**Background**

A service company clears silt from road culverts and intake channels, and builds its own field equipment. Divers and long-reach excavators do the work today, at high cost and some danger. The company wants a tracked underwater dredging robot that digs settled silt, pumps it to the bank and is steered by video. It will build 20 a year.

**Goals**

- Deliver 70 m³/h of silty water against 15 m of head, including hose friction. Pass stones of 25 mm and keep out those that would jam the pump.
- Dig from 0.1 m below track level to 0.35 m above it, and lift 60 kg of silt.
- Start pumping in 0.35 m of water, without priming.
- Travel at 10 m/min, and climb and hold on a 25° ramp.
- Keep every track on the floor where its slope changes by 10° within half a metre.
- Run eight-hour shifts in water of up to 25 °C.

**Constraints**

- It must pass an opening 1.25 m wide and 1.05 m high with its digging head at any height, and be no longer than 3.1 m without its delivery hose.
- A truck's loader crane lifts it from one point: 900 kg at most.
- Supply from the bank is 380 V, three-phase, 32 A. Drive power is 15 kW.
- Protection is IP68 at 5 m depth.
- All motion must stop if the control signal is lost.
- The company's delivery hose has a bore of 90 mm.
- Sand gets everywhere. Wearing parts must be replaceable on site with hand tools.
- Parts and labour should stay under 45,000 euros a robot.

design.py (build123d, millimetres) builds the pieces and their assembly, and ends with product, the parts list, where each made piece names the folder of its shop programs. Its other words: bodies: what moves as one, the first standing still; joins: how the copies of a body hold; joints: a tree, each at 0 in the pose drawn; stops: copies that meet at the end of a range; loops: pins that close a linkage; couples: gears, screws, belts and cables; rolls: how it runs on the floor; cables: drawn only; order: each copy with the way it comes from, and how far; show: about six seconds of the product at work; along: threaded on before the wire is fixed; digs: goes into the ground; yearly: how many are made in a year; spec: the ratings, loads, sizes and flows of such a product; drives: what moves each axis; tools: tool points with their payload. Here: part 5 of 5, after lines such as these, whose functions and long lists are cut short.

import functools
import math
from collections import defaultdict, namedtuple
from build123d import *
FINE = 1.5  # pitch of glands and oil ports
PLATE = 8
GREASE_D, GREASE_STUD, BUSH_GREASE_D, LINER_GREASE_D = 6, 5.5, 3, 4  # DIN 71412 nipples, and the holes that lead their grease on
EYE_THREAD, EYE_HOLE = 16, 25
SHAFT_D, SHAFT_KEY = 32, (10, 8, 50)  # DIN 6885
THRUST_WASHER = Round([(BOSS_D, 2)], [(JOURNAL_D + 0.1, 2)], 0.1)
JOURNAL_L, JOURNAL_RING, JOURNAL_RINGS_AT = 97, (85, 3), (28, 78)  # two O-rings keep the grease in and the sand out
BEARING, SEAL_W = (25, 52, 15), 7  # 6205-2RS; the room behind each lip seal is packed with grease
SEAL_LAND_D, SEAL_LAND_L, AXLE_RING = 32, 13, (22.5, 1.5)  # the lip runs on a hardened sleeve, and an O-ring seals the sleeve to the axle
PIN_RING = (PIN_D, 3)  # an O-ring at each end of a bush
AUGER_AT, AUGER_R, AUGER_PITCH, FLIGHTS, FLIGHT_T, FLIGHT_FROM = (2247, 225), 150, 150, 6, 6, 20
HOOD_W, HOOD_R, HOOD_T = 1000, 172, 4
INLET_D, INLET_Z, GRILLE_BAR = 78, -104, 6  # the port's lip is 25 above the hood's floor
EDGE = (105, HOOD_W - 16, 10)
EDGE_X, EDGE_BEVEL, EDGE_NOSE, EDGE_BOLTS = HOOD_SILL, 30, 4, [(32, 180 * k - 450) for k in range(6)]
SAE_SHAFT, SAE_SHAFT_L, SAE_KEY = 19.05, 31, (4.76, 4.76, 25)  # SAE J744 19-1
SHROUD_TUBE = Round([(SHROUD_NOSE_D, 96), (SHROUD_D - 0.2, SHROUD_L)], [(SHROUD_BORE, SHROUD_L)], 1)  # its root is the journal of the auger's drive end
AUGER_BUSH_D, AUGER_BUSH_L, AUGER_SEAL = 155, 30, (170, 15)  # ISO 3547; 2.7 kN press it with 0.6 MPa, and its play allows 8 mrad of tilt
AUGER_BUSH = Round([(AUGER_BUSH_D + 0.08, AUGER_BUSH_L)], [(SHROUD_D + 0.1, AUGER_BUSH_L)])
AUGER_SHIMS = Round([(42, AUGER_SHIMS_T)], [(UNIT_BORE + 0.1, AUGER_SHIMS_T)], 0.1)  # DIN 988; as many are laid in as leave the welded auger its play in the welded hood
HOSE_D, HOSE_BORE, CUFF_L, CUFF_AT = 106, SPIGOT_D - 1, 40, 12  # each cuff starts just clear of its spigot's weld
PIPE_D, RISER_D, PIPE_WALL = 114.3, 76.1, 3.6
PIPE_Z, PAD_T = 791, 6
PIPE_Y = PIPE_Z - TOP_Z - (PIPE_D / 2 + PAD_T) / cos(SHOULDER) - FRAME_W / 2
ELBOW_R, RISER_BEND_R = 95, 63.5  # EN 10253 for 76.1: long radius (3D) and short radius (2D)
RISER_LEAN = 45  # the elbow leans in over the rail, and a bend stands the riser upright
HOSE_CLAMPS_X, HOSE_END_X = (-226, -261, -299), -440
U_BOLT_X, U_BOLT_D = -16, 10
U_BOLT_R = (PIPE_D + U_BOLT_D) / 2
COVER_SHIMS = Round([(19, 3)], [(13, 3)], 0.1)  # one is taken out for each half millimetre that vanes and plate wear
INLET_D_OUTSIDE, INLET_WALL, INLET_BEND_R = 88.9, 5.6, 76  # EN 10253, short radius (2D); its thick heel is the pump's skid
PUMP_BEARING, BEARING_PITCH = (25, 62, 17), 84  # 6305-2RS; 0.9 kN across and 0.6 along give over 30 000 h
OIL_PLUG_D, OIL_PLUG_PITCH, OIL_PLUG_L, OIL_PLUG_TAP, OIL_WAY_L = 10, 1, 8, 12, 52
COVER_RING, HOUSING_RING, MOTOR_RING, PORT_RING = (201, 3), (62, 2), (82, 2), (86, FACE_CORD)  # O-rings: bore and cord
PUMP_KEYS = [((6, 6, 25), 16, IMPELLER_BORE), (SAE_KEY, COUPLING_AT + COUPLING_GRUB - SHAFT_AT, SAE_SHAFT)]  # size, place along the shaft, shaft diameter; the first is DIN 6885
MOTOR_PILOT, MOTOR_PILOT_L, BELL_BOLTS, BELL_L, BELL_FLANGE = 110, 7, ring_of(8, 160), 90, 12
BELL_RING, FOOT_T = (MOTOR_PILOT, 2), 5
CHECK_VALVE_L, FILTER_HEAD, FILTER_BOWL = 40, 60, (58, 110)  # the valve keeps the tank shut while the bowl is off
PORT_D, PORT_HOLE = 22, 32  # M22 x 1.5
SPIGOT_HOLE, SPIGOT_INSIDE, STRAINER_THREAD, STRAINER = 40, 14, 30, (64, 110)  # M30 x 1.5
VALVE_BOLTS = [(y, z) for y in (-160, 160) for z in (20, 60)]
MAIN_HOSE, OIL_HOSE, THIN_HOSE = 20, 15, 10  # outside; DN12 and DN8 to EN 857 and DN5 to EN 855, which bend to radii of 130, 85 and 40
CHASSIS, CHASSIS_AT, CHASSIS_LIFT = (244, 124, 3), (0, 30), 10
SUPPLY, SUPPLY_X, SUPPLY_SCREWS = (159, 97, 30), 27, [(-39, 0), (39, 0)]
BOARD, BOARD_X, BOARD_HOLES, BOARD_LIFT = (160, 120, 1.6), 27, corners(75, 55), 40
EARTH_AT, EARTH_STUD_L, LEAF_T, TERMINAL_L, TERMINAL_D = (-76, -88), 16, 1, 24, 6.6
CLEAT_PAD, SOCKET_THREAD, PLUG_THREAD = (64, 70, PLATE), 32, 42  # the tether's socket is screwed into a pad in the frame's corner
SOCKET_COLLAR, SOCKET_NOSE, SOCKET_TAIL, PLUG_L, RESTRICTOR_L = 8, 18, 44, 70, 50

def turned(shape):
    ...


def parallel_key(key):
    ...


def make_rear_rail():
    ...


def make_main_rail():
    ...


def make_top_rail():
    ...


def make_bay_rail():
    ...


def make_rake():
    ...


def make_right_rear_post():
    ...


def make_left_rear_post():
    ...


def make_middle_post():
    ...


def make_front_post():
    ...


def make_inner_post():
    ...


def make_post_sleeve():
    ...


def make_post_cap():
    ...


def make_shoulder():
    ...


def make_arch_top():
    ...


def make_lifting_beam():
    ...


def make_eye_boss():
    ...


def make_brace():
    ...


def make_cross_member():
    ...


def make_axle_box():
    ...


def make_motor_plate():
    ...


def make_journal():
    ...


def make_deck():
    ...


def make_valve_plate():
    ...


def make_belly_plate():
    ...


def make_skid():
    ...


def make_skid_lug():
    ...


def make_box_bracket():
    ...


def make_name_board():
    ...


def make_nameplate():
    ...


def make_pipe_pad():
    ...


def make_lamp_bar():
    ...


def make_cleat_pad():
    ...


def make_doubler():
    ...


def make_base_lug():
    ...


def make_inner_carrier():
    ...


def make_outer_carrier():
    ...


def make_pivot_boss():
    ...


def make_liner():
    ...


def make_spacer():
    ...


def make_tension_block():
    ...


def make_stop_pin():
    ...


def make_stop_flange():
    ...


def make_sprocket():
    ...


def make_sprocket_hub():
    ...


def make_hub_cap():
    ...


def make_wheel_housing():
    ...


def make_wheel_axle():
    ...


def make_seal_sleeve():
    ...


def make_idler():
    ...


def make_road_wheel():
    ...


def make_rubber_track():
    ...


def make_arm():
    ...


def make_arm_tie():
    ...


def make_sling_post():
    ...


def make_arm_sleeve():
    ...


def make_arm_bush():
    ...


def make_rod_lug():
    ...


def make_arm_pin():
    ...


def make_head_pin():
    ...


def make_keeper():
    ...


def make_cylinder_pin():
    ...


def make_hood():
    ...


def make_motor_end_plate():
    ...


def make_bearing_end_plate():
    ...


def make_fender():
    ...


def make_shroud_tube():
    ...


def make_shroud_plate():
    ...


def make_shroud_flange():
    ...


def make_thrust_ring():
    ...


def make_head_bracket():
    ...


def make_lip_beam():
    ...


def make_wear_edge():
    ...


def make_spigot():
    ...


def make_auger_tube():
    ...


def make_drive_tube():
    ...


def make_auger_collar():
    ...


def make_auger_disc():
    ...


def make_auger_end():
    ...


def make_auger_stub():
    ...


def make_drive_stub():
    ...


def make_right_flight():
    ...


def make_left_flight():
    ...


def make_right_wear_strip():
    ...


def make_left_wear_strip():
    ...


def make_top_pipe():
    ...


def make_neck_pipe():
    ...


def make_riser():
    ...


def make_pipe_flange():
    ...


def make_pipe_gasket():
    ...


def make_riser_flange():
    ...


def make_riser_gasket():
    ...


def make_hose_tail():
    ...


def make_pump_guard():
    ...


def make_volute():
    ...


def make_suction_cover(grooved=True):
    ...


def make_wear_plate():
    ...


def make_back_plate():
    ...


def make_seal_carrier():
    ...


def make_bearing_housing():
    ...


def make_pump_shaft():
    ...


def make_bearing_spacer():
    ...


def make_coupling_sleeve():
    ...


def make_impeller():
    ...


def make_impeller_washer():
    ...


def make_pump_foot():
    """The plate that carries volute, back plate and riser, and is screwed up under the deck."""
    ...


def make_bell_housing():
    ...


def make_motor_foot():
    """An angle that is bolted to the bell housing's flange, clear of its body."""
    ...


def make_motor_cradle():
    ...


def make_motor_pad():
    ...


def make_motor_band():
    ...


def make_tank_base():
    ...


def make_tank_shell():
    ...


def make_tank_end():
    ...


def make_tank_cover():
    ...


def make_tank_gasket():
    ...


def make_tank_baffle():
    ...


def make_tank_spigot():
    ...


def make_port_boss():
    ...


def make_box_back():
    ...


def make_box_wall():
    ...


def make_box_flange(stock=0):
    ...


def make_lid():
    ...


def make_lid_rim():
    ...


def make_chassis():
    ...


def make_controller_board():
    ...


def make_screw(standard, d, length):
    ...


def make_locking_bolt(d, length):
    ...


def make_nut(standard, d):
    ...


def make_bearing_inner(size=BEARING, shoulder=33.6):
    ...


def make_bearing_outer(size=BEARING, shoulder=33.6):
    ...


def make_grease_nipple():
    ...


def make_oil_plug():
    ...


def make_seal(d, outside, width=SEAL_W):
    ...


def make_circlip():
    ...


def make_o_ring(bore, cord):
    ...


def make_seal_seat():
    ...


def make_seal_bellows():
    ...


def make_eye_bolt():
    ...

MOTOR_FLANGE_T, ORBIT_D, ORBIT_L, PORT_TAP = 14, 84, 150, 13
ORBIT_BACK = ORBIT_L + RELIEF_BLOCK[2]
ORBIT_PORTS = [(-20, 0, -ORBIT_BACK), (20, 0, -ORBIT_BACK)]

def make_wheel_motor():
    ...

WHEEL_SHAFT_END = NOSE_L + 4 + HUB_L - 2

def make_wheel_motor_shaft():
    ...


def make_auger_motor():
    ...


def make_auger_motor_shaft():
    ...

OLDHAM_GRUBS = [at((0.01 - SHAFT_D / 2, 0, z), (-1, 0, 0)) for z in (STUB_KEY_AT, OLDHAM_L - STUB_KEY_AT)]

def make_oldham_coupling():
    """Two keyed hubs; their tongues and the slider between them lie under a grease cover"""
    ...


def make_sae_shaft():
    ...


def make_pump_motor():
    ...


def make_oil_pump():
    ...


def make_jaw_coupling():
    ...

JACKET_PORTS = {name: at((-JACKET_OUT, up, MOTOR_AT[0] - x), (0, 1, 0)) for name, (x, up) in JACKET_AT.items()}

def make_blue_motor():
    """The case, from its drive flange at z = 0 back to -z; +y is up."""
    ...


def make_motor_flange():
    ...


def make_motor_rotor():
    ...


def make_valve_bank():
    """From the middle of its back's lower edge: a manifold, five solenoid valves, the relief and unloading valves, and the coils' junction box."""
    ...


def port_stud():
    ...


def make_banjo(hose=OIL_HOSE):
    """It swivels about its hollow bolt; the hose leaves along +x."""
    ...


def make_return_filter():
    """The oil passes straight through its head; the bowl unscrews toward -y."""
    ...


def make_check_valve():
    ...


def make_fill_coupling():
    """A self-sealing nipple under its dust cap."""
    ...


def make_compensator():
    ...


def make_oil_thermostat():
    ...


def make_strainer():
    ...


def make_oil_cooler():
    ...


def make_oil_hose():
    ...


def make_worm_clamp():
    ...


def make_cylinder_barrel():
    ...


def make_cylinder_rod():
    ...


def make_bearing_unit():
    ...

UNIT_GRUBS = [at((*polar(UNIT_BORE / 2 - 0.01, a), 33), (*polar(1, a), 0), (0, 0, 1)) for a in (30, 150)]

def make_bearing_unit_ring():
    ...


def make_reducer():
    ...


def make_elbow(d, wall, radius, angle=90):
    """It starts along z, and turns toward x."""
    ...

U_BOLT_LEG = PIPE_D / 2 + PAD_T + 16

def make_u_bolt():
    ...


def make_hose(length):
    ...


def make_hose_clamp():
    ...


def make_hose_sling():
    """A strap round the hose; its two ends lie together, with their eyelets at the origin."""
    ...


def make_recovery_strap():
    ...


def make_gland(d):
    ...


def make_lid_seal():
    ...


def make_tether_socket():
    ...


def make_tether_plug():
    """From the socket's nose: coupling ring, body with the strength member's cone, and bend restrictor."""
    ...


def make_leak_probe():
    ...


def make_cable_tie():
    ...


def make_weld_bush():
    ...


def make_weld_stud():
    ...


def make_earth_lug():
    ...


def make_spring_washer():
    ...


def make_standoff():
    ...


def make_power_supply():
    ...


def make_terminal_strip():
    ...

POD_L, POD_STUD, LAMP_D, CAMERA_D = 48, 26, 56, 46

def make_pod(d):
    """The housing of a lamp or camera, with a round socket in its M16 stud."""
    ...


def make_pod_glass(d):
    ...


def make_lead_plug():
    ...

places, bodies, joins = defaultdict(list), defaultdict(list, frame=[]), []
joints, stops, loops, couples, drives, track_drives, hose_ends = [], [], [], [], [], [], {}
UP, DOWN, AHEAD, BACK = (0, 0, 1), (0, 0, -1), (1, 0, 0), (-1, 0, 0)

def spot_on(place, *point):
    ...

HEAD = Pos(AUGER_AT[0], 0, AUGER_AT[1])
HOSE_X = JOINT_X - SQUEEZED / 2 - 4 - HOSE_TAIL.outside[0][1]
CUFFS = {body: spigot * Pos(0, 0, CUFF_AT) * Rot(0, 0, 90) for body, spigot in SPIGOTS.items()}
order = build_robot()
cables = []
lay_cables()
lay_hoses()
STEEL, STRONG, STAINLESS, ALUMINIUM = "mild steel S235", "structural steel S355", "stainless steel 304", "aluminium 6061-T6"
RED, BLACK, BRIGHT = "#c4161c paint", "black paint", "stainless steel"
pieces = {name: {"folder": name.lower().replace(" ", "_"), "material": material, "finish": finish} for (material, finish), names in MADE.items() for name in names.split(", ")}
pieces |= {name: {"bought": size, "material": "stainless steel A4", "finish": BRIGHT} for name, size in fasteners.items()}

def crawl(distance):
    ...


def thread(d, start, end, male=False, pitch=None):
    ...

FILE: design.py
def bought(sold_as, parts):
    for name, (material, finish, grams, *more) in parts.items():
        pieces[name] = {"bought": sold_as, "material": material, "finish": finish, "grams": grams, **(more[0] if more else {})}


def threads(*listed):
    return {"threads": list(listed)}


IRON, SHAFT, RUBBER = ("cast iron", BLACK), ("steel", "bright steel"), ("rubber NBR", "black rubber")
PORT_THREAD = threads(thread(PORT_D, (0, 0, 0), (0, 0, -12), True, FINE))
POD_THREAD = threads(thread(16, (0, 0, 0), (0, 0, -POD_STUD), True))
pieces |= {f"Bearing {ring} ring": {"bought": "BEARING 6205"} for ring in ("inner", "outer")}
O_RINGS = {"O ring": COVER_RING, "Housing O ring": HOUSING_RING, "Motor O ring": MOTOR_RING, "Port O ring": PORT_RING, "Bell O ring": BELL_RING, "Journal O ring": JOURNAL_RING, "Axle O ring": AXLE_RING, "Pin O ring": PIN_RING}
ORBIT_THREADS = threads(*[thread(PORT_D, port, (*port[:2], PORT_TAP - ORBIT_BACK), pitch=FINE) for port in ORBIT_PORTS])
pieces |= {name: {"bought": f"ORING {bore}x{cord}", "material": "rubber NBR"} for name, (bore, cord) in O_RINGS.items()}
bought("deep groove ball bearing 6305-2RS, 25 x 62 x 17", {"Pump bearing inner ring": (*SHAFT, 70), "Pump bearing outer ring": (*SHAFT, 160)})
bought("stainless cone-head grease nipple M6", {"Grease nipple": (STAINLESS, BRIGHT, 3, threads(thread(GREASE_D, (0, 0, 0), (0, 0, -GREASE_STUD), True)))})
for name, sold_as in (("Oil plug", "taper screw plug M10 x 1, DIN 906"), ("Vent plug", "sintered stainless vent plug M10 x 1, 40 micron")):
    bought(sold_as, {name: (STAINLESS, BRIGHT, 4, threads(thread(OIL_PLUG_D, (0, 0, 0), (0, 0, -OIL_PLUG_L), True, OIL_PLUG_PITCH)))})
bought("pack of six shim rings DIN 988, 13 x 19 x 0.5", {"Cover shims": (STAINLESS, BRIGHT, 4)})
bought("pack of six shim rings DIN 988, 30 x 42 x 0.5", {"Auger shims": (STAINLESS, BRIGHT, 16)})
bought("shim ring DIN 988, 90 x 110 x 2", {"Thrust washer": (STAINLESS, BRIGHT, 49)})
bought("mechanical seal for a 25 shaft, silicon carbide faces, seat 40 x 7.5, working length 23", {"Seal seat": ("silicon carbide", "dark grey ceramic", 16), "Seal bellows": (*RUBBER, 45)})
bought("orbital hydraulic wheel motor 400 cc, 16 MPa, keyed shaft 32, high-pressure shaft seal, cross-port relief valve set to 9.5 MPa", {"Wheel motor": (*IRON, 10600, ORBIT_THREADS), "Wheel motor shaft": (*SHAFT, 1200, threads(thread(12, (0, 0, WHEEL_SHAFT_END), (0, 0, WHEEL_SHAFT_END - 26))))})
bought("orbital hydraulic motor 200 cc, 16 MPa, SAE A flange, corrosion-resistant version with stainless keyed shaft 32, cross-port relief valve set to 16 MPa", {"Auger motor": (*IRON, 7800, ORBIT_THREADS), "Auger motor shaft": ("stainless steel 420", BRIGHT, 900)})
bought("axial piston hydraulic motor 20 cc, 28 MPa, SAE A flange, keyed shaft 19.05", {"Pump motor": (*IRON, 6000), "Pump motor shaft": (*SHAFT, 300)})
bought("double hydraulic gear pump 14.5 + 4 cc, 25 MPa, common inlet, SAE A flange, keyed shaft 19.05, with port elbows", {"Oil pump": ("cast iron", "#55524c paint", 6500), "Oil pump shaft": (*SHAFT, 300)})
bought("oil-filled submersible motor 380 V 15 kW, 2900 r/min, IP68, class H, with thermostat and a cooling jacket for 60 l/min of oil at 1 MPa, ports M22 x 1.5", {
    "Blue motor": ("cast iron", "#1550c8 paint", 38000, {"inside": BLACK, **threads(*[thread(PORT_D, spot_on(port, 0, 0, 0), spot_on(port, 0, 0, -PORT_TAP), pitch=FINE) for port in JACKET_PORTS.values()])}),
    "Motor flange": (STAINLESS, BRIGHT, 5800, threads(*[thread(10, (x, y, 0), (x, y, -21)) for x, y in BELL_BOLTS])),
    "Motor rotor": (*SHAFT, 13500)})
bought("jaw coupling size 24, steel hubs, 60 N m, keyed bores 28 and 19.05", {"Jaw coupling": (*SHAFT, 950)})
bought("stainless Oldham coupling with bronze slider and grease cover, 500 N m, keyed bores 32, takes 2 mm of offset and 0.5 degrees", {"Oldham coupling": (STAINLESS, BRIGHT, 3700, threads(*[thread(6, spot_on(grub, 0, 0, 0), spot_on(grub, 0, 0, 12)) for grub in OLDHAM_GRUBS]))})
bought("wrapped bronze bush with grease pockets, ISO 3547, 150 x 155 x 30", {"Auger bush": ("phosphor bronze", "bronze", 310)})
bought("rotary shaft seal with dust lip and stainless spring, 150 x 170 x 15, nbr", {"Auger seal": (*RUBBER, 110)})
bought("double-acting hydraulic cylinder with banjo ports, bore 32, rod 20, stroke 187, eyes 16, 18 MPa", {"Cylinder barrel": ("steel", RED, 1765), "Cylinder rod": ("steel, hard chromed", "chrome", 962)})
bought("submersible hydraulic valve bank, five proportional sections 24 V 20 W, spring centred: one open-centre on its own inlet, with carry-over to four flow-sharing ones; load-sensing unloader, load-holding valves, two relief valves, set to 14.5 MPa on the open-centre section's inlet and to 16 on the other", {"Valve bank": ("aluminium", "#5c6068 paint", 19000, threads(*[thread(10, (0, y, z), (22, y, z)) for y, z in VALVE_BOLTS]))})
bought("in-line hydraulic return filter 10 micron, 60 l/min, screw-on bowl with bypass, adjustable stud M22 x 1.5", {"Return filter": ("aluminium", BLACK, 900, PORT_THREAD)})
bought("diaphragm pressure compensator 2.5 l, with level rod, bleed screw and relief valve 0.5 bar, M22 x 1.5", {"Compensator": ("aluminium", BLACK, 2100, PORT_THREAD)})
bought("screw plug with captive seal, M22 x 1.5", {"Drain plug": (STAINLESS, BRIGHT, 70, PORT_THREAD)})
bought("self-sealing quick coupling nipple ISO 7241-B 3/8, with dust cap, stud M22 x 1.5", {"Fill coupling": (STAINLESS, BRIGHT, 190, PORT_THREAD)})
bought("stainless hydraulic check valve, soft seat, 60 l/min, opens at 0.5 bar, M22 x 1.5 female to male", {"Check valve": (STAINLESS, BRIGHT, 220, threads(*PORT_THREAD["threads"], thread(PORT_D, (0, 0, CHECK_VALVE_L), (0, 0, CHECK_VALVE_L - PORT_TAP), pitch=FINE)))})
bought("oil thermostat, opens at 75 C, IP68 with moulded lead, M22 x 1.5", {"Oil thermostat": ("brass", "brass", 140, PORT_THREAD)})
bought("hydraulic banjo fitting M22 x 1.5 with bonded seals, for DN8 hose", {"Banjo": ("steel", "zinc steel", 190, PORT_THREAD)})
bought("hydraulic banjo fitting M22 x 1.5 with bonded seals, for DN12 hose", {"Jacket banjo": ("steel", "zinc steel", 210, PORT_THREAD)})
bought("suction strainer 125 micron, 60 l/min, M30 x 1.5", {"Strainer": (STAINLESS, BRIGHT, 220, threads(thread(STRAINER_THREAD, (0, 0, 0), (0, 0, -11), True, FINE)))})
bought("immersed tube oil cooler, 0.8 m2, 320 W/K in still water, 60 l/min, 1.6 MPa", {"Oil cooler": ("stainless steel 316", BRIGHT, 8300)})
bought("oil suction hose, bore 32, wire helix", {"Oil hose": (*RUBBER, 70)})
bought("stainless worm-drive clamp for hose of 32 to 50, band 12", {"Worm clamp": (STAINLESS, BRIGHT, 25)})
bought("rubber track 180 wide, 36 steel-cored drive lugs at 45 pitch, steel corded", {"Rubber track": ("rubber NR", "#26262c rubber", 7500)})
bought("pressure-rated rotary shaft seal 32 x 52 x 7, nbr, 5 bar", {"Wheel seal": (*RUBBER, 18)})
bought("shaft circlip DIN 471 90 x 3, groove 86.5 x 3.15", {"Circlip": ("stainless spring steel 301", BRIGHT, 45, {"flexible": True})})
bought("triple-sealed two-bolt flange bearing, size 206, shaft 30", {"Bearing unit": (*IRON, 790), "Bearing unit ring": (*SHAFT, 140, threads(*[thread(6, tuple(grub.position), tuple((grub * Pos(0, 0, 4.8)).position)) for grub in UNIT_GRUBS]))})
for size, grams in (("6x6x25", 7), ("10x8x50", 30)):
    bought(f"parallel key DIN6885 A {size.replace('x', ' x ')}", {f"Key {size}": (STAINLESS, BRIGHT, grams)})
bought("square key 3/16 x 1 inch, round ends", {"Coupling key": (STAINLESS, BRIGHT, 4)})
bought("grade 8 eye bolt M16, 1500 kg, sizes as DIN 580", {"Eye bolt": ("forged alloy steel", RED, 273, threads(thread(EYE_THREAD, (0, 0, 0), (0, 0, -27), True)))})
bought("butt-weld concentric reducer 114.3 x 76.1, EN 10253", {"Reducer": (STEEL, BLACK, 850)})
bought("butt-weld elbow 90 degrees 76.1, long radius, EN 10253", {"Elbow": (STEEL, BLACK, 960)})
bought("butt-weld elbow 45 degrees 76.1, short radius, EN 10253", {"Riser bend": (STEEL, BLACK, 320)})
bought("butt-weld elbow 90 degrees 88.9 x 5.6, short radius, EN 10253", {"Inlet bend": (STEEL, BLACK, 1370)})
bought("U-bolt M10 for DN100 pipe", {"U bolt": ("steel", "#7a1218 paint", 220, threads(*[thread(U_BOLT_D, (0, k * U_BOLT_R, 30 - U_BOLT_LEG), (0, k * U_BOLT_R, -U_BOLT_LEG), True) for k in (-1, 1)]))})
bought("wire-reinforced slurry discharge hose, bore 90", {"Discharge hose": ("rubber NR", "black rubber", 750)})
bought("end of the suction hose: polyurethane slurry hose on a steel helix, bore 90, 805 long, bend radius 180, full vacuum", {"Suction cuff": ("polyurethane rubber", "black rubber", 120)})
bought("heavy bolt hose clamp 104 to 112", {"Hose clamp": (STAINLESS, BRIGHT, 140)})
bought("recovery strap, 50 mm polyester webbing, 3 t", {"Recovery strap": ("fabric", "#d8642c fabric", 250)})
bought("hose hanger strap, 50 mm polyester webbing, 720 long, with a stainless eyelet 11 at each end", {"Hose sling": ("fabric", "black fabric", 80)})
for d, grams in ((32, 130), (20, 50)):
    bought(f"brass cable gland M{d} x 1.5, IP68", {f"Gland M{d}": ("brass", "nickel-plated", grams, threads(thread(d, (0, 0, 0), (0, 0, -PLATE), True, FINE)))})
bought("tapped weld bush M4 x 10", {"Weld bush": (STAINLESS, BRIGHT, 3, threads(thread(4, (0, 0, CHASSIS_LIFT), (0, 0, CHASSIS_LIFT - 8))))})
bought("O-ring 290 x 3, nbr", {"Lid seal": (*RUBBER, 8)})
bought("keyed submersible bulkhead socket with moulded lead, 5 + PE + 4: five poles 600 V 40 A, a leading earth contact bonded to the shell, and four for signals, IP68, M32 x 1.5", {"Tether socket": ("stainless steel 316", BRIGHT, 480, threads(thread(SOCKET_THREAD, (0, 0, 0), (0, 0, -PLATE), True, FINE), thread(PLUG_THREAD, (0, 0, SOCKET_COLLAR + SOCKET_NOSE), (0, 0, SOCKET_COLLAR), True, FINE)))})
bought("keyed submersible cable plug, 5 + PE + 4: five poles 600 V 40 A, a leading earth contact bonded to the shell, and four for signals, IP68, with 10 kN strength-member termination and bend restrictor", {"Tether plug": ("stainless steel 316", BLACK, 620, threads(thread(PLUG_THREAD, (0, 0, 2 - SOCKET_NOSE), (0, 0, 0), pitch=FINE)))})
bought("keyed wet-mate plug, four poles, moulded on its lead", {"Lead plug": ("brass", "black rubber", 18)})
bought("self-adhesive leak sensing strip, two electrodes, 220 long", {"Leak probe": ("PVC", "white plastic", 9)})
bought("cable tie 8 x 300", {"Cable tie": ("PA6", "black plastic", 3, {"flexible": True})})
for name in ("Earth stud", "Tank stud"):
    bought(f"{name.lower()}: weld stud M6 x 16, ISO 13918 PT", {name: (STAINLESS, BRIGHT, 4, threads(thread(6, (0, 0, LEAF_T), (0, 0, EARTH_STUD_L), True)))})
bought("tubular crimp cable lug 6 mm2, ring for M6", {"Earth lug": ("copper, tinned", "tin", 4)})
bought("spring lock washer M6, DIN 127 B, 6.1 x 11.8 x 1.6", {"Spring washer": ("stainless spring steel 301", BRIGHT, 1)})
for d, length, grams in ((8, 20, 15), (12, 30, 48)):
    bought(f"serrated flange locking bolt M{d} x {length}", {f"Locking bolt M{d}x{length}": ("stainless steel A4", BRIGHT, grams, threads(thread(d, (0, 0, 0), (0, 0, -length), True)))})
bought("male-female hexagon standoff M3 x 40 + 6", {"Standoff": ("brass", "brass", 9, threads(thread(3, (0, 0, 0), (0, 0, -6), True), thread(3, (0, 0, BOARD_LIFT), (0, 0, BOARD_LIFT - 7))))})
bought("enclosed power supply 24 V 150 W, 6.5 A, 159 x 97 x 30", {"Power supply": ("aluminium", "aluminium", 480, threads(*[thread(3, (x, y, 0), (x, y, 4)) for x, y in SUPPLY_SCREWS]))})
bought("six-way screw terminal strip for 10 mm2 cores, 450 V 57 A", {"Terminal strip": ("PA6", "white plastic", 49)})
bought("underwater LED lamp 24 V 10 W, IP68, with wet-mate socket", {"Lamp": ("aluminium", "aluminium", 280, POD_THREAD), "Lamp glass": ("glass", "clear", 20)})
bought("underwater camera 24 V 3 W, IP68, with wet-mate socket", {"Camera": ("aluminium", "aluminium", 220, POD_THREAD), "Camera glass": ("glass", "clear", 12)})


def copies(piece, shape):
    return [shape.moved(place) for place in places[piece]]


if __name__ == "__main__":
    assembly = Compound(children=[
        *copies("Main rail", make_main_rail()),  # Main rail
        *copies("Axle box", make_axle_box()),  # Axle box
        *copies("Rear rail", make_rear_rail()),  # Rear rail
        *copies("Rake", make_rake()),  # Rake
        *copies("Right rear post", make_right_rear_post()),  # Right rear post
        *copies("Middle post", make_middle_post()),  # Middle post
        *copies("Front post", make_front_post()),  # Front post
        *copies("Top rail", make_top_rail()),  # Top rail
        *copies("Bay rail", make_bay_rail()),  # Bay rail
        *copies("Brace", make_brace()),  # Brace
        *copies("Motor plate", make_motor_plate()),  # Motor plate
        *copies("Journal", make_journal()),  # Journal
        *copies("Cross member", make_cross_member()),  # Cross member
        *copies("Left rear post", make_left_rear_post()),  # Left rear post
        *copies("Deck", make_deck()),  # Deck
        *copies("Cleat pad", make_cleat_pad()),  # Cleat pad
        *copies("Valve plate", make_valve_plate()),  # Valve plate
        *copies("Inner post", make_inner_post()),  # Inner post
        *copies("Post cap", make_post_cap()),  # Post cap
        *copies("Shoulder", make_shoulder()),  # Shoulder
        *copies("Arch top", make_arch_top()),  # Arch top
        *copies("Pipe pad", make_pipe_pad()),  # Pipe pad
        *copies("Lifting beam", make_lifting_beam()),  # Lifting beam
        *copies("Eye boss", make_eye_boss()),  # Eye boss
        *copies("Lamp bar", make_lamp_bar()),  # Lamp bar
        *copies("Base lug", make_base_lug()),  # Base lug
        *copies("Box bracket", make_box_bracket()),  # Box bracket
        *copies("Name board", make_name_board()),  # Name board
        *copies("Inner carrier", make_inner_carrier()),  # Inner carrier
        *copies("Pivot boss", make_pivot_boss()),  # Pivot boss
        *copies("Liner", make_liner()),  # Liner
        *copies("Wheel housing", make_wheel_housing()),  # Wheel housing
        *copies("Wheel axle", make_wheel_axle()),  # Wheel axle
        *copies("Idler", make_idler()),  # Idler
        *copies("Road wheel", make_road_wheel()),  # Road wheel
        *copies("Sprocket hub", make_sprocket_hub()),  # Sprocket hub
        *copies("Sprocket", make_sprocket()),  # Sprocket
        *copies("Hub cap", make_hub_cap()),  # Hub cap
        *copies("Spacer", make_spacer()),  # Spacer
        *copies("Tension block", make_tension_block()),  # Tension block
        *copies("Outer carrier", make_outer_carrier()),  # Outer carrier
        *copies("Stop pin", make_stop_pin()),  # Stop pin
        *copies("Stop flange", make_stop_flange()),  # Stop flange
        *copies("Arm", make_arm()),  # Arm
        *copies("Arm sleeve", make_arm_sleeve()),  # Arm sleeve
        *copies("Arm bush", make_arm_bush()),  # Arm bush
        *copies("Arm pin", make_arm_pin()),  # Arm pin
        *copies("Arm tie", make_arm_tie()),  # Arm tie
        *copies("Rod lug", make_rod_lug()),  # Rod lug
        *copies("Pump shaft", make_pump_shaft()),  # Pump shaft
        *copies("Bearing spacer", make_bearing_spacer()),  # Bearing spacer
        *copies("Coupling sleeve", make_coupling_sleeve()),  # Coupling sleeve
        *copies("Bearing housing", make_bearing_housing()),  # Bearing housing
        *copies("Back plate", make_back_plate()),  # Back plate
        *copies("Impeller", make_impeller()),  # Impeller
        *copies("Impeller washer", make_impeller_washer()),  # Impeller washer
        *copies("Volute", make_volute()),  # Volute
        *copies("Pump foot", make_pump_foot()),  # Pump foot
        *copies("Suction cover", make_suction_cover()),  # Suction cover
        *copies("Spigot", make_spigot()),  # Spigot
        *copies("Box back", make_box_back()),  # Box back
        *copies("Box wall", make_box_wall()),  # Box wall
        *copies("Box flange", make_box_flange()),  # Box flange
        *copies("Chassis", make_chassis()),  # Chassis
        *copies("Controller board", make_controller_board()),  # Controller board
        *copies("Lid", make_lid()),  # Lid
        *copies("Lid rim", make_lid_rim()),  # Lid rim
        *copies("Tank shell", make_tank_shell()),  # Tank shell
        *copies("Port boss", make_port_boss()),  # Port boss
        *copies("Tank spigot", make_tank_spigot()),  # Tank spigot
        *copies("Tank base", make_tank_base()),  # Tank base
        *copies("Tank end", make_tank_end()),  # Tank end
        *copies("Motor cradle", make_motor_cradle()),  # Motor cradle
        *copies("Motor pad", make_motor_pad()),  # Motor pad
        *copies("Motor foot", make_motor_foot()),  # Motor foot
        *copies("Bell housing", make_bell_housing()),  # Bell housing
        *copies("Motor band", make_motor_band()),  # Motor band
        *copies("Riser gasket", make_riser_gasket()),  # Riser gasket
        *copies("Top pipe", make_top_pipe()),  # Top pipe
        *copies("Pipe flange", make_pipe_flange()),  # Pipe flange
        *copies("Neck pipe", make_neck_pipe()),  # Neck pipe
        *copies("Riser", make_riser()),  # Riser
        *copies("Riser flange", make_riser_flange()),  # Riser flange
        *copies("Pipe gasket", make_pipe_gasket()),  # Pipe gasket
        *copies("Hose tail", make_hose_tail()),  # Hose tail
        *copies("Hood", make_hood()),  # Hood
        *copies("Bearing end plate", make_bearing_end_plate()),  # Bearing end plate
        *copies("Motor end plate", make_motor_end_plate()),  # Motor end plate
        *copies("Head bracket", make_head_bracket()),  # Head bracket
        *copies("Wear edge", make_wear_edge()),  # Wear edge
        *copies("Auger tube", make_auger_tube()),  # Auger tube
        *copies("Auger end", make_auger_end()),  # Auger end
        *copies("Left flight", make_left_flight()),  # Left flight
        *copies("Right flight", make_right_flight()),  # Right flight
        *copies("Left wear strip", make_left_wear_strip()),  # Left wear strip
        *copies("Right wear strip", make_right_wear_strip()),  # Right wear strip
        *copies("Auger stub", make_auger_stub()),  # Auger stub
        *copies("Head pin", make_head_pin()),  # Head pin
        *copies("Cylinder pin", make_cylinder_pin()),  # Cylinder pin
        *copies("Post sleeve", make_post_sleeve()),  # Post sleeve
        *copies("Doubler", make_doubler()),  # Doubler
        *copies("Seal sleeve", make_seal_sleeve()),  # Seal sleeve
        *copies("Keeper", make_keeper()),  # Keeper
        *copies("Seal carrier", make_seal_carrier()),  # Seal carrier
        *copies("Wear plate", make_wear_plate()),  # Wear plate
        *copies("Pump guard", make_pump_guard()),  # Pump guard
        *copies("Tank baffle", make_tank_baffle()),  # Tank baffle
        *copies("Tank gasket", make_tank_gasket()),  # Tank gasket
        *copies("Tank cover", make_tank_cover()),  # Tank cover
        *copies("Fender", make_fender()),  # Fender
        *copies("Auger disc", make_auger_disc()),  # Auger disc
        *copies("Shroud tube", make_shroud_tube()),  # Shroud tube
        *copies("Shroud plate", make_shroud_plate()),  # Shroud plate
        *copies("Shroud flange", make_shroud_flange()),  # Shroud flange
        *copies("Nameplate", make_nameplate()),  # Nameplate
        *copies("Skid lug", make_skid_lug()),  # Skid lug
        *copies("Belly plate", make_belly_plate()),  # Belly plate
        *copies("Skid", make_skid()),  # Skid
        *copies("Sling post", make_sling_post()),  # Sling post
        *copies("Lip beam", make_lip_beam()),  # Lip beam
        *copies("Drive tube", make_drive_tube()),  # Drive tube
        *copies("Auger collar", make_auger_collar()),  # Auger collar
        *copies("Thrust ring", make_thrust_ring()),  # Thrust ring
        *copies("Drive stub", make_drive_stub()),  # Drive stub
        *copies("Earth stud", make_weld_stud()),  # Earth stud
        *copies("Wheel motor", make_wheel_motor()),  # Wheel motor
        *copies("Wheel motor shaft", make_wheel_motor_shaft()),  # Wheel motor shaft
        *copies("Bearing inner ring", make_bearing_inner()),  # Bearing inner ring
        *copies("Bearing outer ring", make_bearing_outer()),  # Bearing outer ring
        *copies("Wheel seal", make_seal(SEAL_LAND_D, BEARING[1])),  # Wheel seal
        *copies("Locking bolt M12x30", make_locking_bolt(12, 30)),  # Locking bolt M12x30
        *copies("Circlip", make_circlip()),  # Circlip
        *copies("Locking bolt M8x20", make_locking_bolt(8, 20)),  # Locking bolt M8x20
        *copies("Rubber track", make_rubber_track()),  # Rubber track
        *copies("Housing O ring", make_o_ring(*HOUSING_RING)),  # Housing O ring
        *copies("O ring", make_o_ring(*COVER_RING)),  # O ring
        *copies("Seal seat", make_seal_seat()),  # Seal seat
        *copies("Seal bellows", make_seal_bellows()),  # Seal bellows
        *copies("Key 6x6x25", parallel_key(PUMP_KEYS[0][0])),  # Key 6x6x25
        *copies("Motor O ring", make_o_ring(*MOTOR_RING)),  # Motor O ring
        *copies("Pump motor", make_pump_motor()),  # Pump motor
        *copies("Pump motor shaft", make_sae_shaft()),  # Pump motor shaft
        *copies("Weld bush", make_weld_bush()),  # Weld bush
        *copies("Gland M32", make_gland(32)),  # Gland M32
        *copies("Gland M20", make_gland(20)),  # Gland M20
        *copies("Earth lug", make_earth_lug()),  # Earth lug
        *copies("Spring washer", make_spring_washer()),  # Spring washer
        *copies("Power supply", make_power_supply()),  # Power supply
        *copies("Terminal strip", make_terminal_strip()),  # Terminal strip
        *copies("Standoff", make_standoff()),  # Standoff
        *copies("Lid seal", make_lid_seal()),  # Lid seal

        *copies("Return filter", make_return_filter()),  # Return filter
        *copies("Compensator", make_compensator()),  # Compensator
        *copies("Drain plug", port_stud()),  # Drain plug
        *copies("Oil hose", make_oil_hose()),  # Oil hose
        *copies("Worm clamp", make_worm_clamp()),  # Worm clamp
        *copies("Blue motor", make_blue_motor()),  # Blue motor
        *copies("Motor flange", make_motor_flange()),  # Motor flange
        *copies("Motor rotor", make_motor_rotor()),  # Motor rotor
        *copies("Jaw coupling", make_jaw_coupling()),  # Jaw coupling
        *copies("Oil pump", make_oil_pump()),  # Oil pump
        *copies("Oil pump shaft", make_sae_shaft()),  # Oil pump shaft
        *copies("Valve bank", make_valve_bank()),  # Valve bank
        *copies("Reducer", make_reducer()),  # Reducer
        *copies("Elbow", make_elbow(RISER_D, PIPE_WALL, ELBOW_R)),  # Elbow
        *copies("U bolt", make_u_bolt()),  # U bolt
        *copies("Discharge hose", make_hose(HOSE_X - HOSE_END_X)),  # Discharge hose
        *copies("Hose clamp", make_hose_clamp()),  # Hose clamp
        *copies("Lamp", make_pod(LAMP_D)),  # Lamp
        *copies("Lamp glass", make_pod_glass(LAMP_D)),  # Lamp glass
        *copies("Camera", make_pod(CAMERA_D)),  # Camera
        *copies("Camera glass", make_pod_glass(CAMERA_D)),  # Camera glass
        *copies("Suction cuff", make_hose(CUFF_L)),  # Suction cuff
        *copies("Key 10x8x50", parallel_key(SHAFT_KEY)),  # Key 10x8x50
        *copies("Bearing unit", make_bearing_unit()),  # Bearing unit
        *copies("Bearing unit ring", make_bearing_unit_ring()),  # Bearing unit ring
        *copies("Auger motor", make_auger_motor()),  # Auger motor
        *copies("Auger motor shaft", make_auger_motor_shaft()),  # Auger motor shaft
        *copies("Cylinder barrel", make_cylinder_barrel()),  # Cylinder barrel
        *copies("Cylinder rod", make_cylinder_rod()),  # Cylinder rod
        *copies("Eye bolt", make_eye_bolt()),  # Eye bolt
        *copies("Grease nipple", make_grease_nipple()),  # Grease nipple
        *copies("Oil plug", make_oil_plug()),  # Oil plug
        *copies("Banjo", make_banjo()),  # Banjo
        *copies("Oil thermostat", make_oil_thermostat()),  # Oil thermostat
        *copies("Strainer", make_strainer()),  # Strainer
        *copies("Oil cooler", make_oil_cooler()),  # Oil cooler
        *copies("Tether socket", make_tether_socket()),  # Tether socket
        *copies("Tether plug", make_tether_plug()),  # Tether plug
        *copies("Lead plug", make_lead_plug()),  # Lead plug
        *copies("Leak probe", make_leak_probe()),  # Leak probe
        *copies("Cable tie", make_cable_tie()),  # Cable tie
        *copies("Port O ring", make_o_ring(*PORT_RING)),  # Port O ring
        *copies("Bell O ring", make_o_ring(*BELL_RING)),  # Bell O ring
        *copies("Journal O ring", make_o_ring(*JOURNAL_RING)),  # Journal O ring
        *copies("Axle O ring", make_o_ring(*AXLE_RING)),  # Axle O ring
        *copies("Pin O ring", make_o_ring(*PIN_RING)),  # Pin O ring
        *copies("Pump bearing inner ring", make_bearing_inner(PUMP_BEARING, 36.6)),  # Pump bearing inner ring
        *copies("Pump bearing outer ring", make_bearing_outer(PUMP_BEARING, 36.6)),  # Pump bearing outer ring
        *copies("Coupling key", parallel_key(SAE_KEY)),  # Coupling key
        *copies("Cover shims", turned(COVER_SHIMS)),  # Cover shims
        *copies("Auger shims", turned(AUGER_SHIMS)),  # Auger shims
        *copies("Thrust washer", turned(THRUST_WASHER)),  # Thrust washer
        *copies("Fill coupling", make_fill_coupling()),  # Fill coupling
        *copies("Check valve", make_check_valve()),  # Check valve
        *copies("Jacket banjo", make_banjo(MAIN_HOSE)),  # Jacket banjo
        *copies("Oldham coupling", make_oldham_coupling()),  # Oldham coupling
        *copies("Auger bush", turned(AUGER_BUSH)),  # Auger bush
        *copies("Auger seal", make_seal(SHROUD_TUBE.outside[1][0], *AUGER_SEAL)),  # Auger seal
        *copies("Vent plug", make_oil_plug()),  # Vent plug
        *copies("Hose sling", make_hose_sling()),  # Hose sling
        *copies("Tank stud", make_weld_stud()),  # Tank stud
        *copies("Riser bend", make_elbow(RISER_D, PIPE_WALL, RISER_BEND_R, RISER_LEAN)),  # Riser bend
        *copies("Inlet bend", make_elbow(INLET_D_OUTSIDE, INLET_WALL, INLET_BEND_R)),  # Inlet bend
        *copies("Recovery strap", make_recovery_strap()),  # Recovery strap
        *copies("Socket screw M10x25", make_screw("ISO4762", 10, 25)),  # Socket screw M10x25
        *copies("Hex bolt M10x30", make_screw("ISO4017", 10, 30)),  # Hex bolt M10x30
        *copies("Nut M12", make_nut("ISO4032", 12)),  # Nut M12
        *copies("Hex bolt M10x65", make_screw("ISO4017", 10, 65)),  # Hex bolt M10x65
        *copies("Socket screw M6x16", make_screw("ISO4762", 6, 16)),  # Socket screw M6x16
        *copies("Lock nut M16", make_nut("ISO7040", 16)),  # Lock nut M16
        *copies("Set screw M6x8", make_screw("ISO4026", 6, 8)),  # Set screw M6x8
        *copies("Hex bolt M8x25", make_screw("ISO4017", 8, 25)),  # Hex bolt M8x25
        *copies("Hex bolt M8x16", make_screw("ISO4017", 8, 16)),  # Hex bolt M8x16
        *copies("Nut M6", make_nut("ISO4032", 6)),  # Nut M6
        *copies("Socket screw M3x6", make_screw("ISO4762", 3, 6)),  # Socket screw M3x6
        *copies("Socket screw M3x10", make_screw("ISO4762", 3, 10)),  # Socket screw M3x10
        *copies("Socket screw M4x8", make_screw("ISO4762", 4, 8)),  # Socket screw M4x8
        *copies("Countersunk screw M6x25", make_screw("ISO10642", 6, 25)),  # Countersunk screw M6x25
        *copies("Hex bolt M8x20", make_screw("ISO4017", 8, 20)),  # Hex bolt M8x20
        *copies("Socket screw M10x30", make_screw("ISO4762", 10, 30)),  # Socket screw M10x30
        *copies("Socket screw M10x35", make_screw("ISO4762", 10, 35)),  # Socket screw M10x35
        *copies("Lock nut M8", make_nut("ISO7040", 8)),  # Lock nut M8
        *copies("Hex bolt M10x25", make_screw("ISO4017", 10, 25)),  # Hex bolt M10x25
        *copies("Hex bolt M12x60", make_screw("ISO4017", 12, 60)),  # Hex bolt M12x60
        *copies("Lock nut M10", make_nut("ISO7040", 10)),  # Lock nut M10
        *copies("Lock nut M12", make_nut("ISO7040", 12)),  # Lock nut M12
        *copies("Countersunk screw M10x25", make_screw("ISO10642", 10, 25)),  # Countersunk screw M10x25
        *copies("Countersunk screw M8x25", make_screw("ISO10642", 8, 25)),  # Countersunk screw M8x25
        *copies("Hex bolt M10x16", make_screw("ISO4017", 10, 16)),  # Hex bolt M10x16
        *copies("Hex bolt M12x40", make_screw("ISO4017", 12, 40)),  # Hex bolt M12x40
        *copies("Hex bolt M12x80", make_screw("ISO4017", 12, 80)),  # Hex bolt M12x80
        *copies("Hex bolt M12x110", make_screw("ISO4017", 12, 110)),  # Hex bolt M12x110
        *copies("Hex bolt M12x120", make_screw("ISO4017", 12, 120)),  # Hex bolt M12x120
        *copies("Hex bolt M8x12", make_screw("ISO4017", 8, 12)),  # Hex bolt M8x12
        *copies("Socket screw M8x50", make_screw("ISO4762", 8, 50)),  # Socket screw M8x50
        *copies("Socket screw M6x20", make_screw("ISO4762", 6, 20)),  # Socket screw M6x20
        *copies("Socket screw M10x20", make_screw("ISO4762", 10, 20)),  # Socket screw M10x20
        *copies("Socket screw M12x25", make_screw("ISO4762", 12, 25)),  # Socket screw M12x25
        *copies("Set screw M6x5", make_screw("ISO4026", 6, 5)),  # Set screw M6x5
    ])

product = {
    "name": "Tracked underwater dredging robot",
    "yearly": 20,
    "pieces": pieces,
    "bodies": {body: names for body, names in bodies.items()},
    "joins": joins,
    "joints": joints,
    "stops": stops,
    "loops": loops,
    "couples": couples,
    "drives": drives,
    "rolls": {"along": AHEAD, "wheels": []},
    "tools": [{"on": "Wear edge-1", "at": (AUGER_AT[0] + EDGE_X + EDGE[0], 0, AUGER_AT[1] - HOOD_R - EDGE[2]), "payload_kg": 60}],
    "digs": bodies["head"] + bodies["auger"],
    "cables": cables,
    "order": order,
    "show": [
        {"move": {"lift": 30}, "seconds": 1.2},
        {"move": crawl(300), "seconds": 1.2},
        {"move": {"lift": -3, "auger": 180}, "seconds": 1.2},
        {"move": {**crawl(600), "auger": 1080, "impeller": 2880, "oil pump": 2880}, "seconds": 2.5, "steady": True},
        {"move": {"lift": 0}, "seconds": 0.6},
    ],
    "spec": {
        "grams": 680000,
        "volts": 380,
        "watts": 15000,
        "ip": 68,
        "loads": [{"on": "Wear edge-1", "newtons": 5400, "way": BACK}, {"in": "Volute-1", "bar": 2.5}],  # the tracks' push until they slip, and the pump's head when shut off
        "flows": [  # from the hood to the suction hose, and from that through the pump to the discharge hose
            {"of": "water", "in": spot_on(HEAD, -HOOD_R - 10, 0, INLET_Z), "out": spot_on(CUFFS["head"], 0, 0, CUFF_L - 10), "bore": 30},
            {"of": "water", "bar": 2.5, "in": spot_on(CUFFS["frame"], 0, 0, CUFF_L - 10), "out": (HOSE_END_X + 10, PIPE_Y, PIPE_Z), "bore": 30},
        ],
    },
}
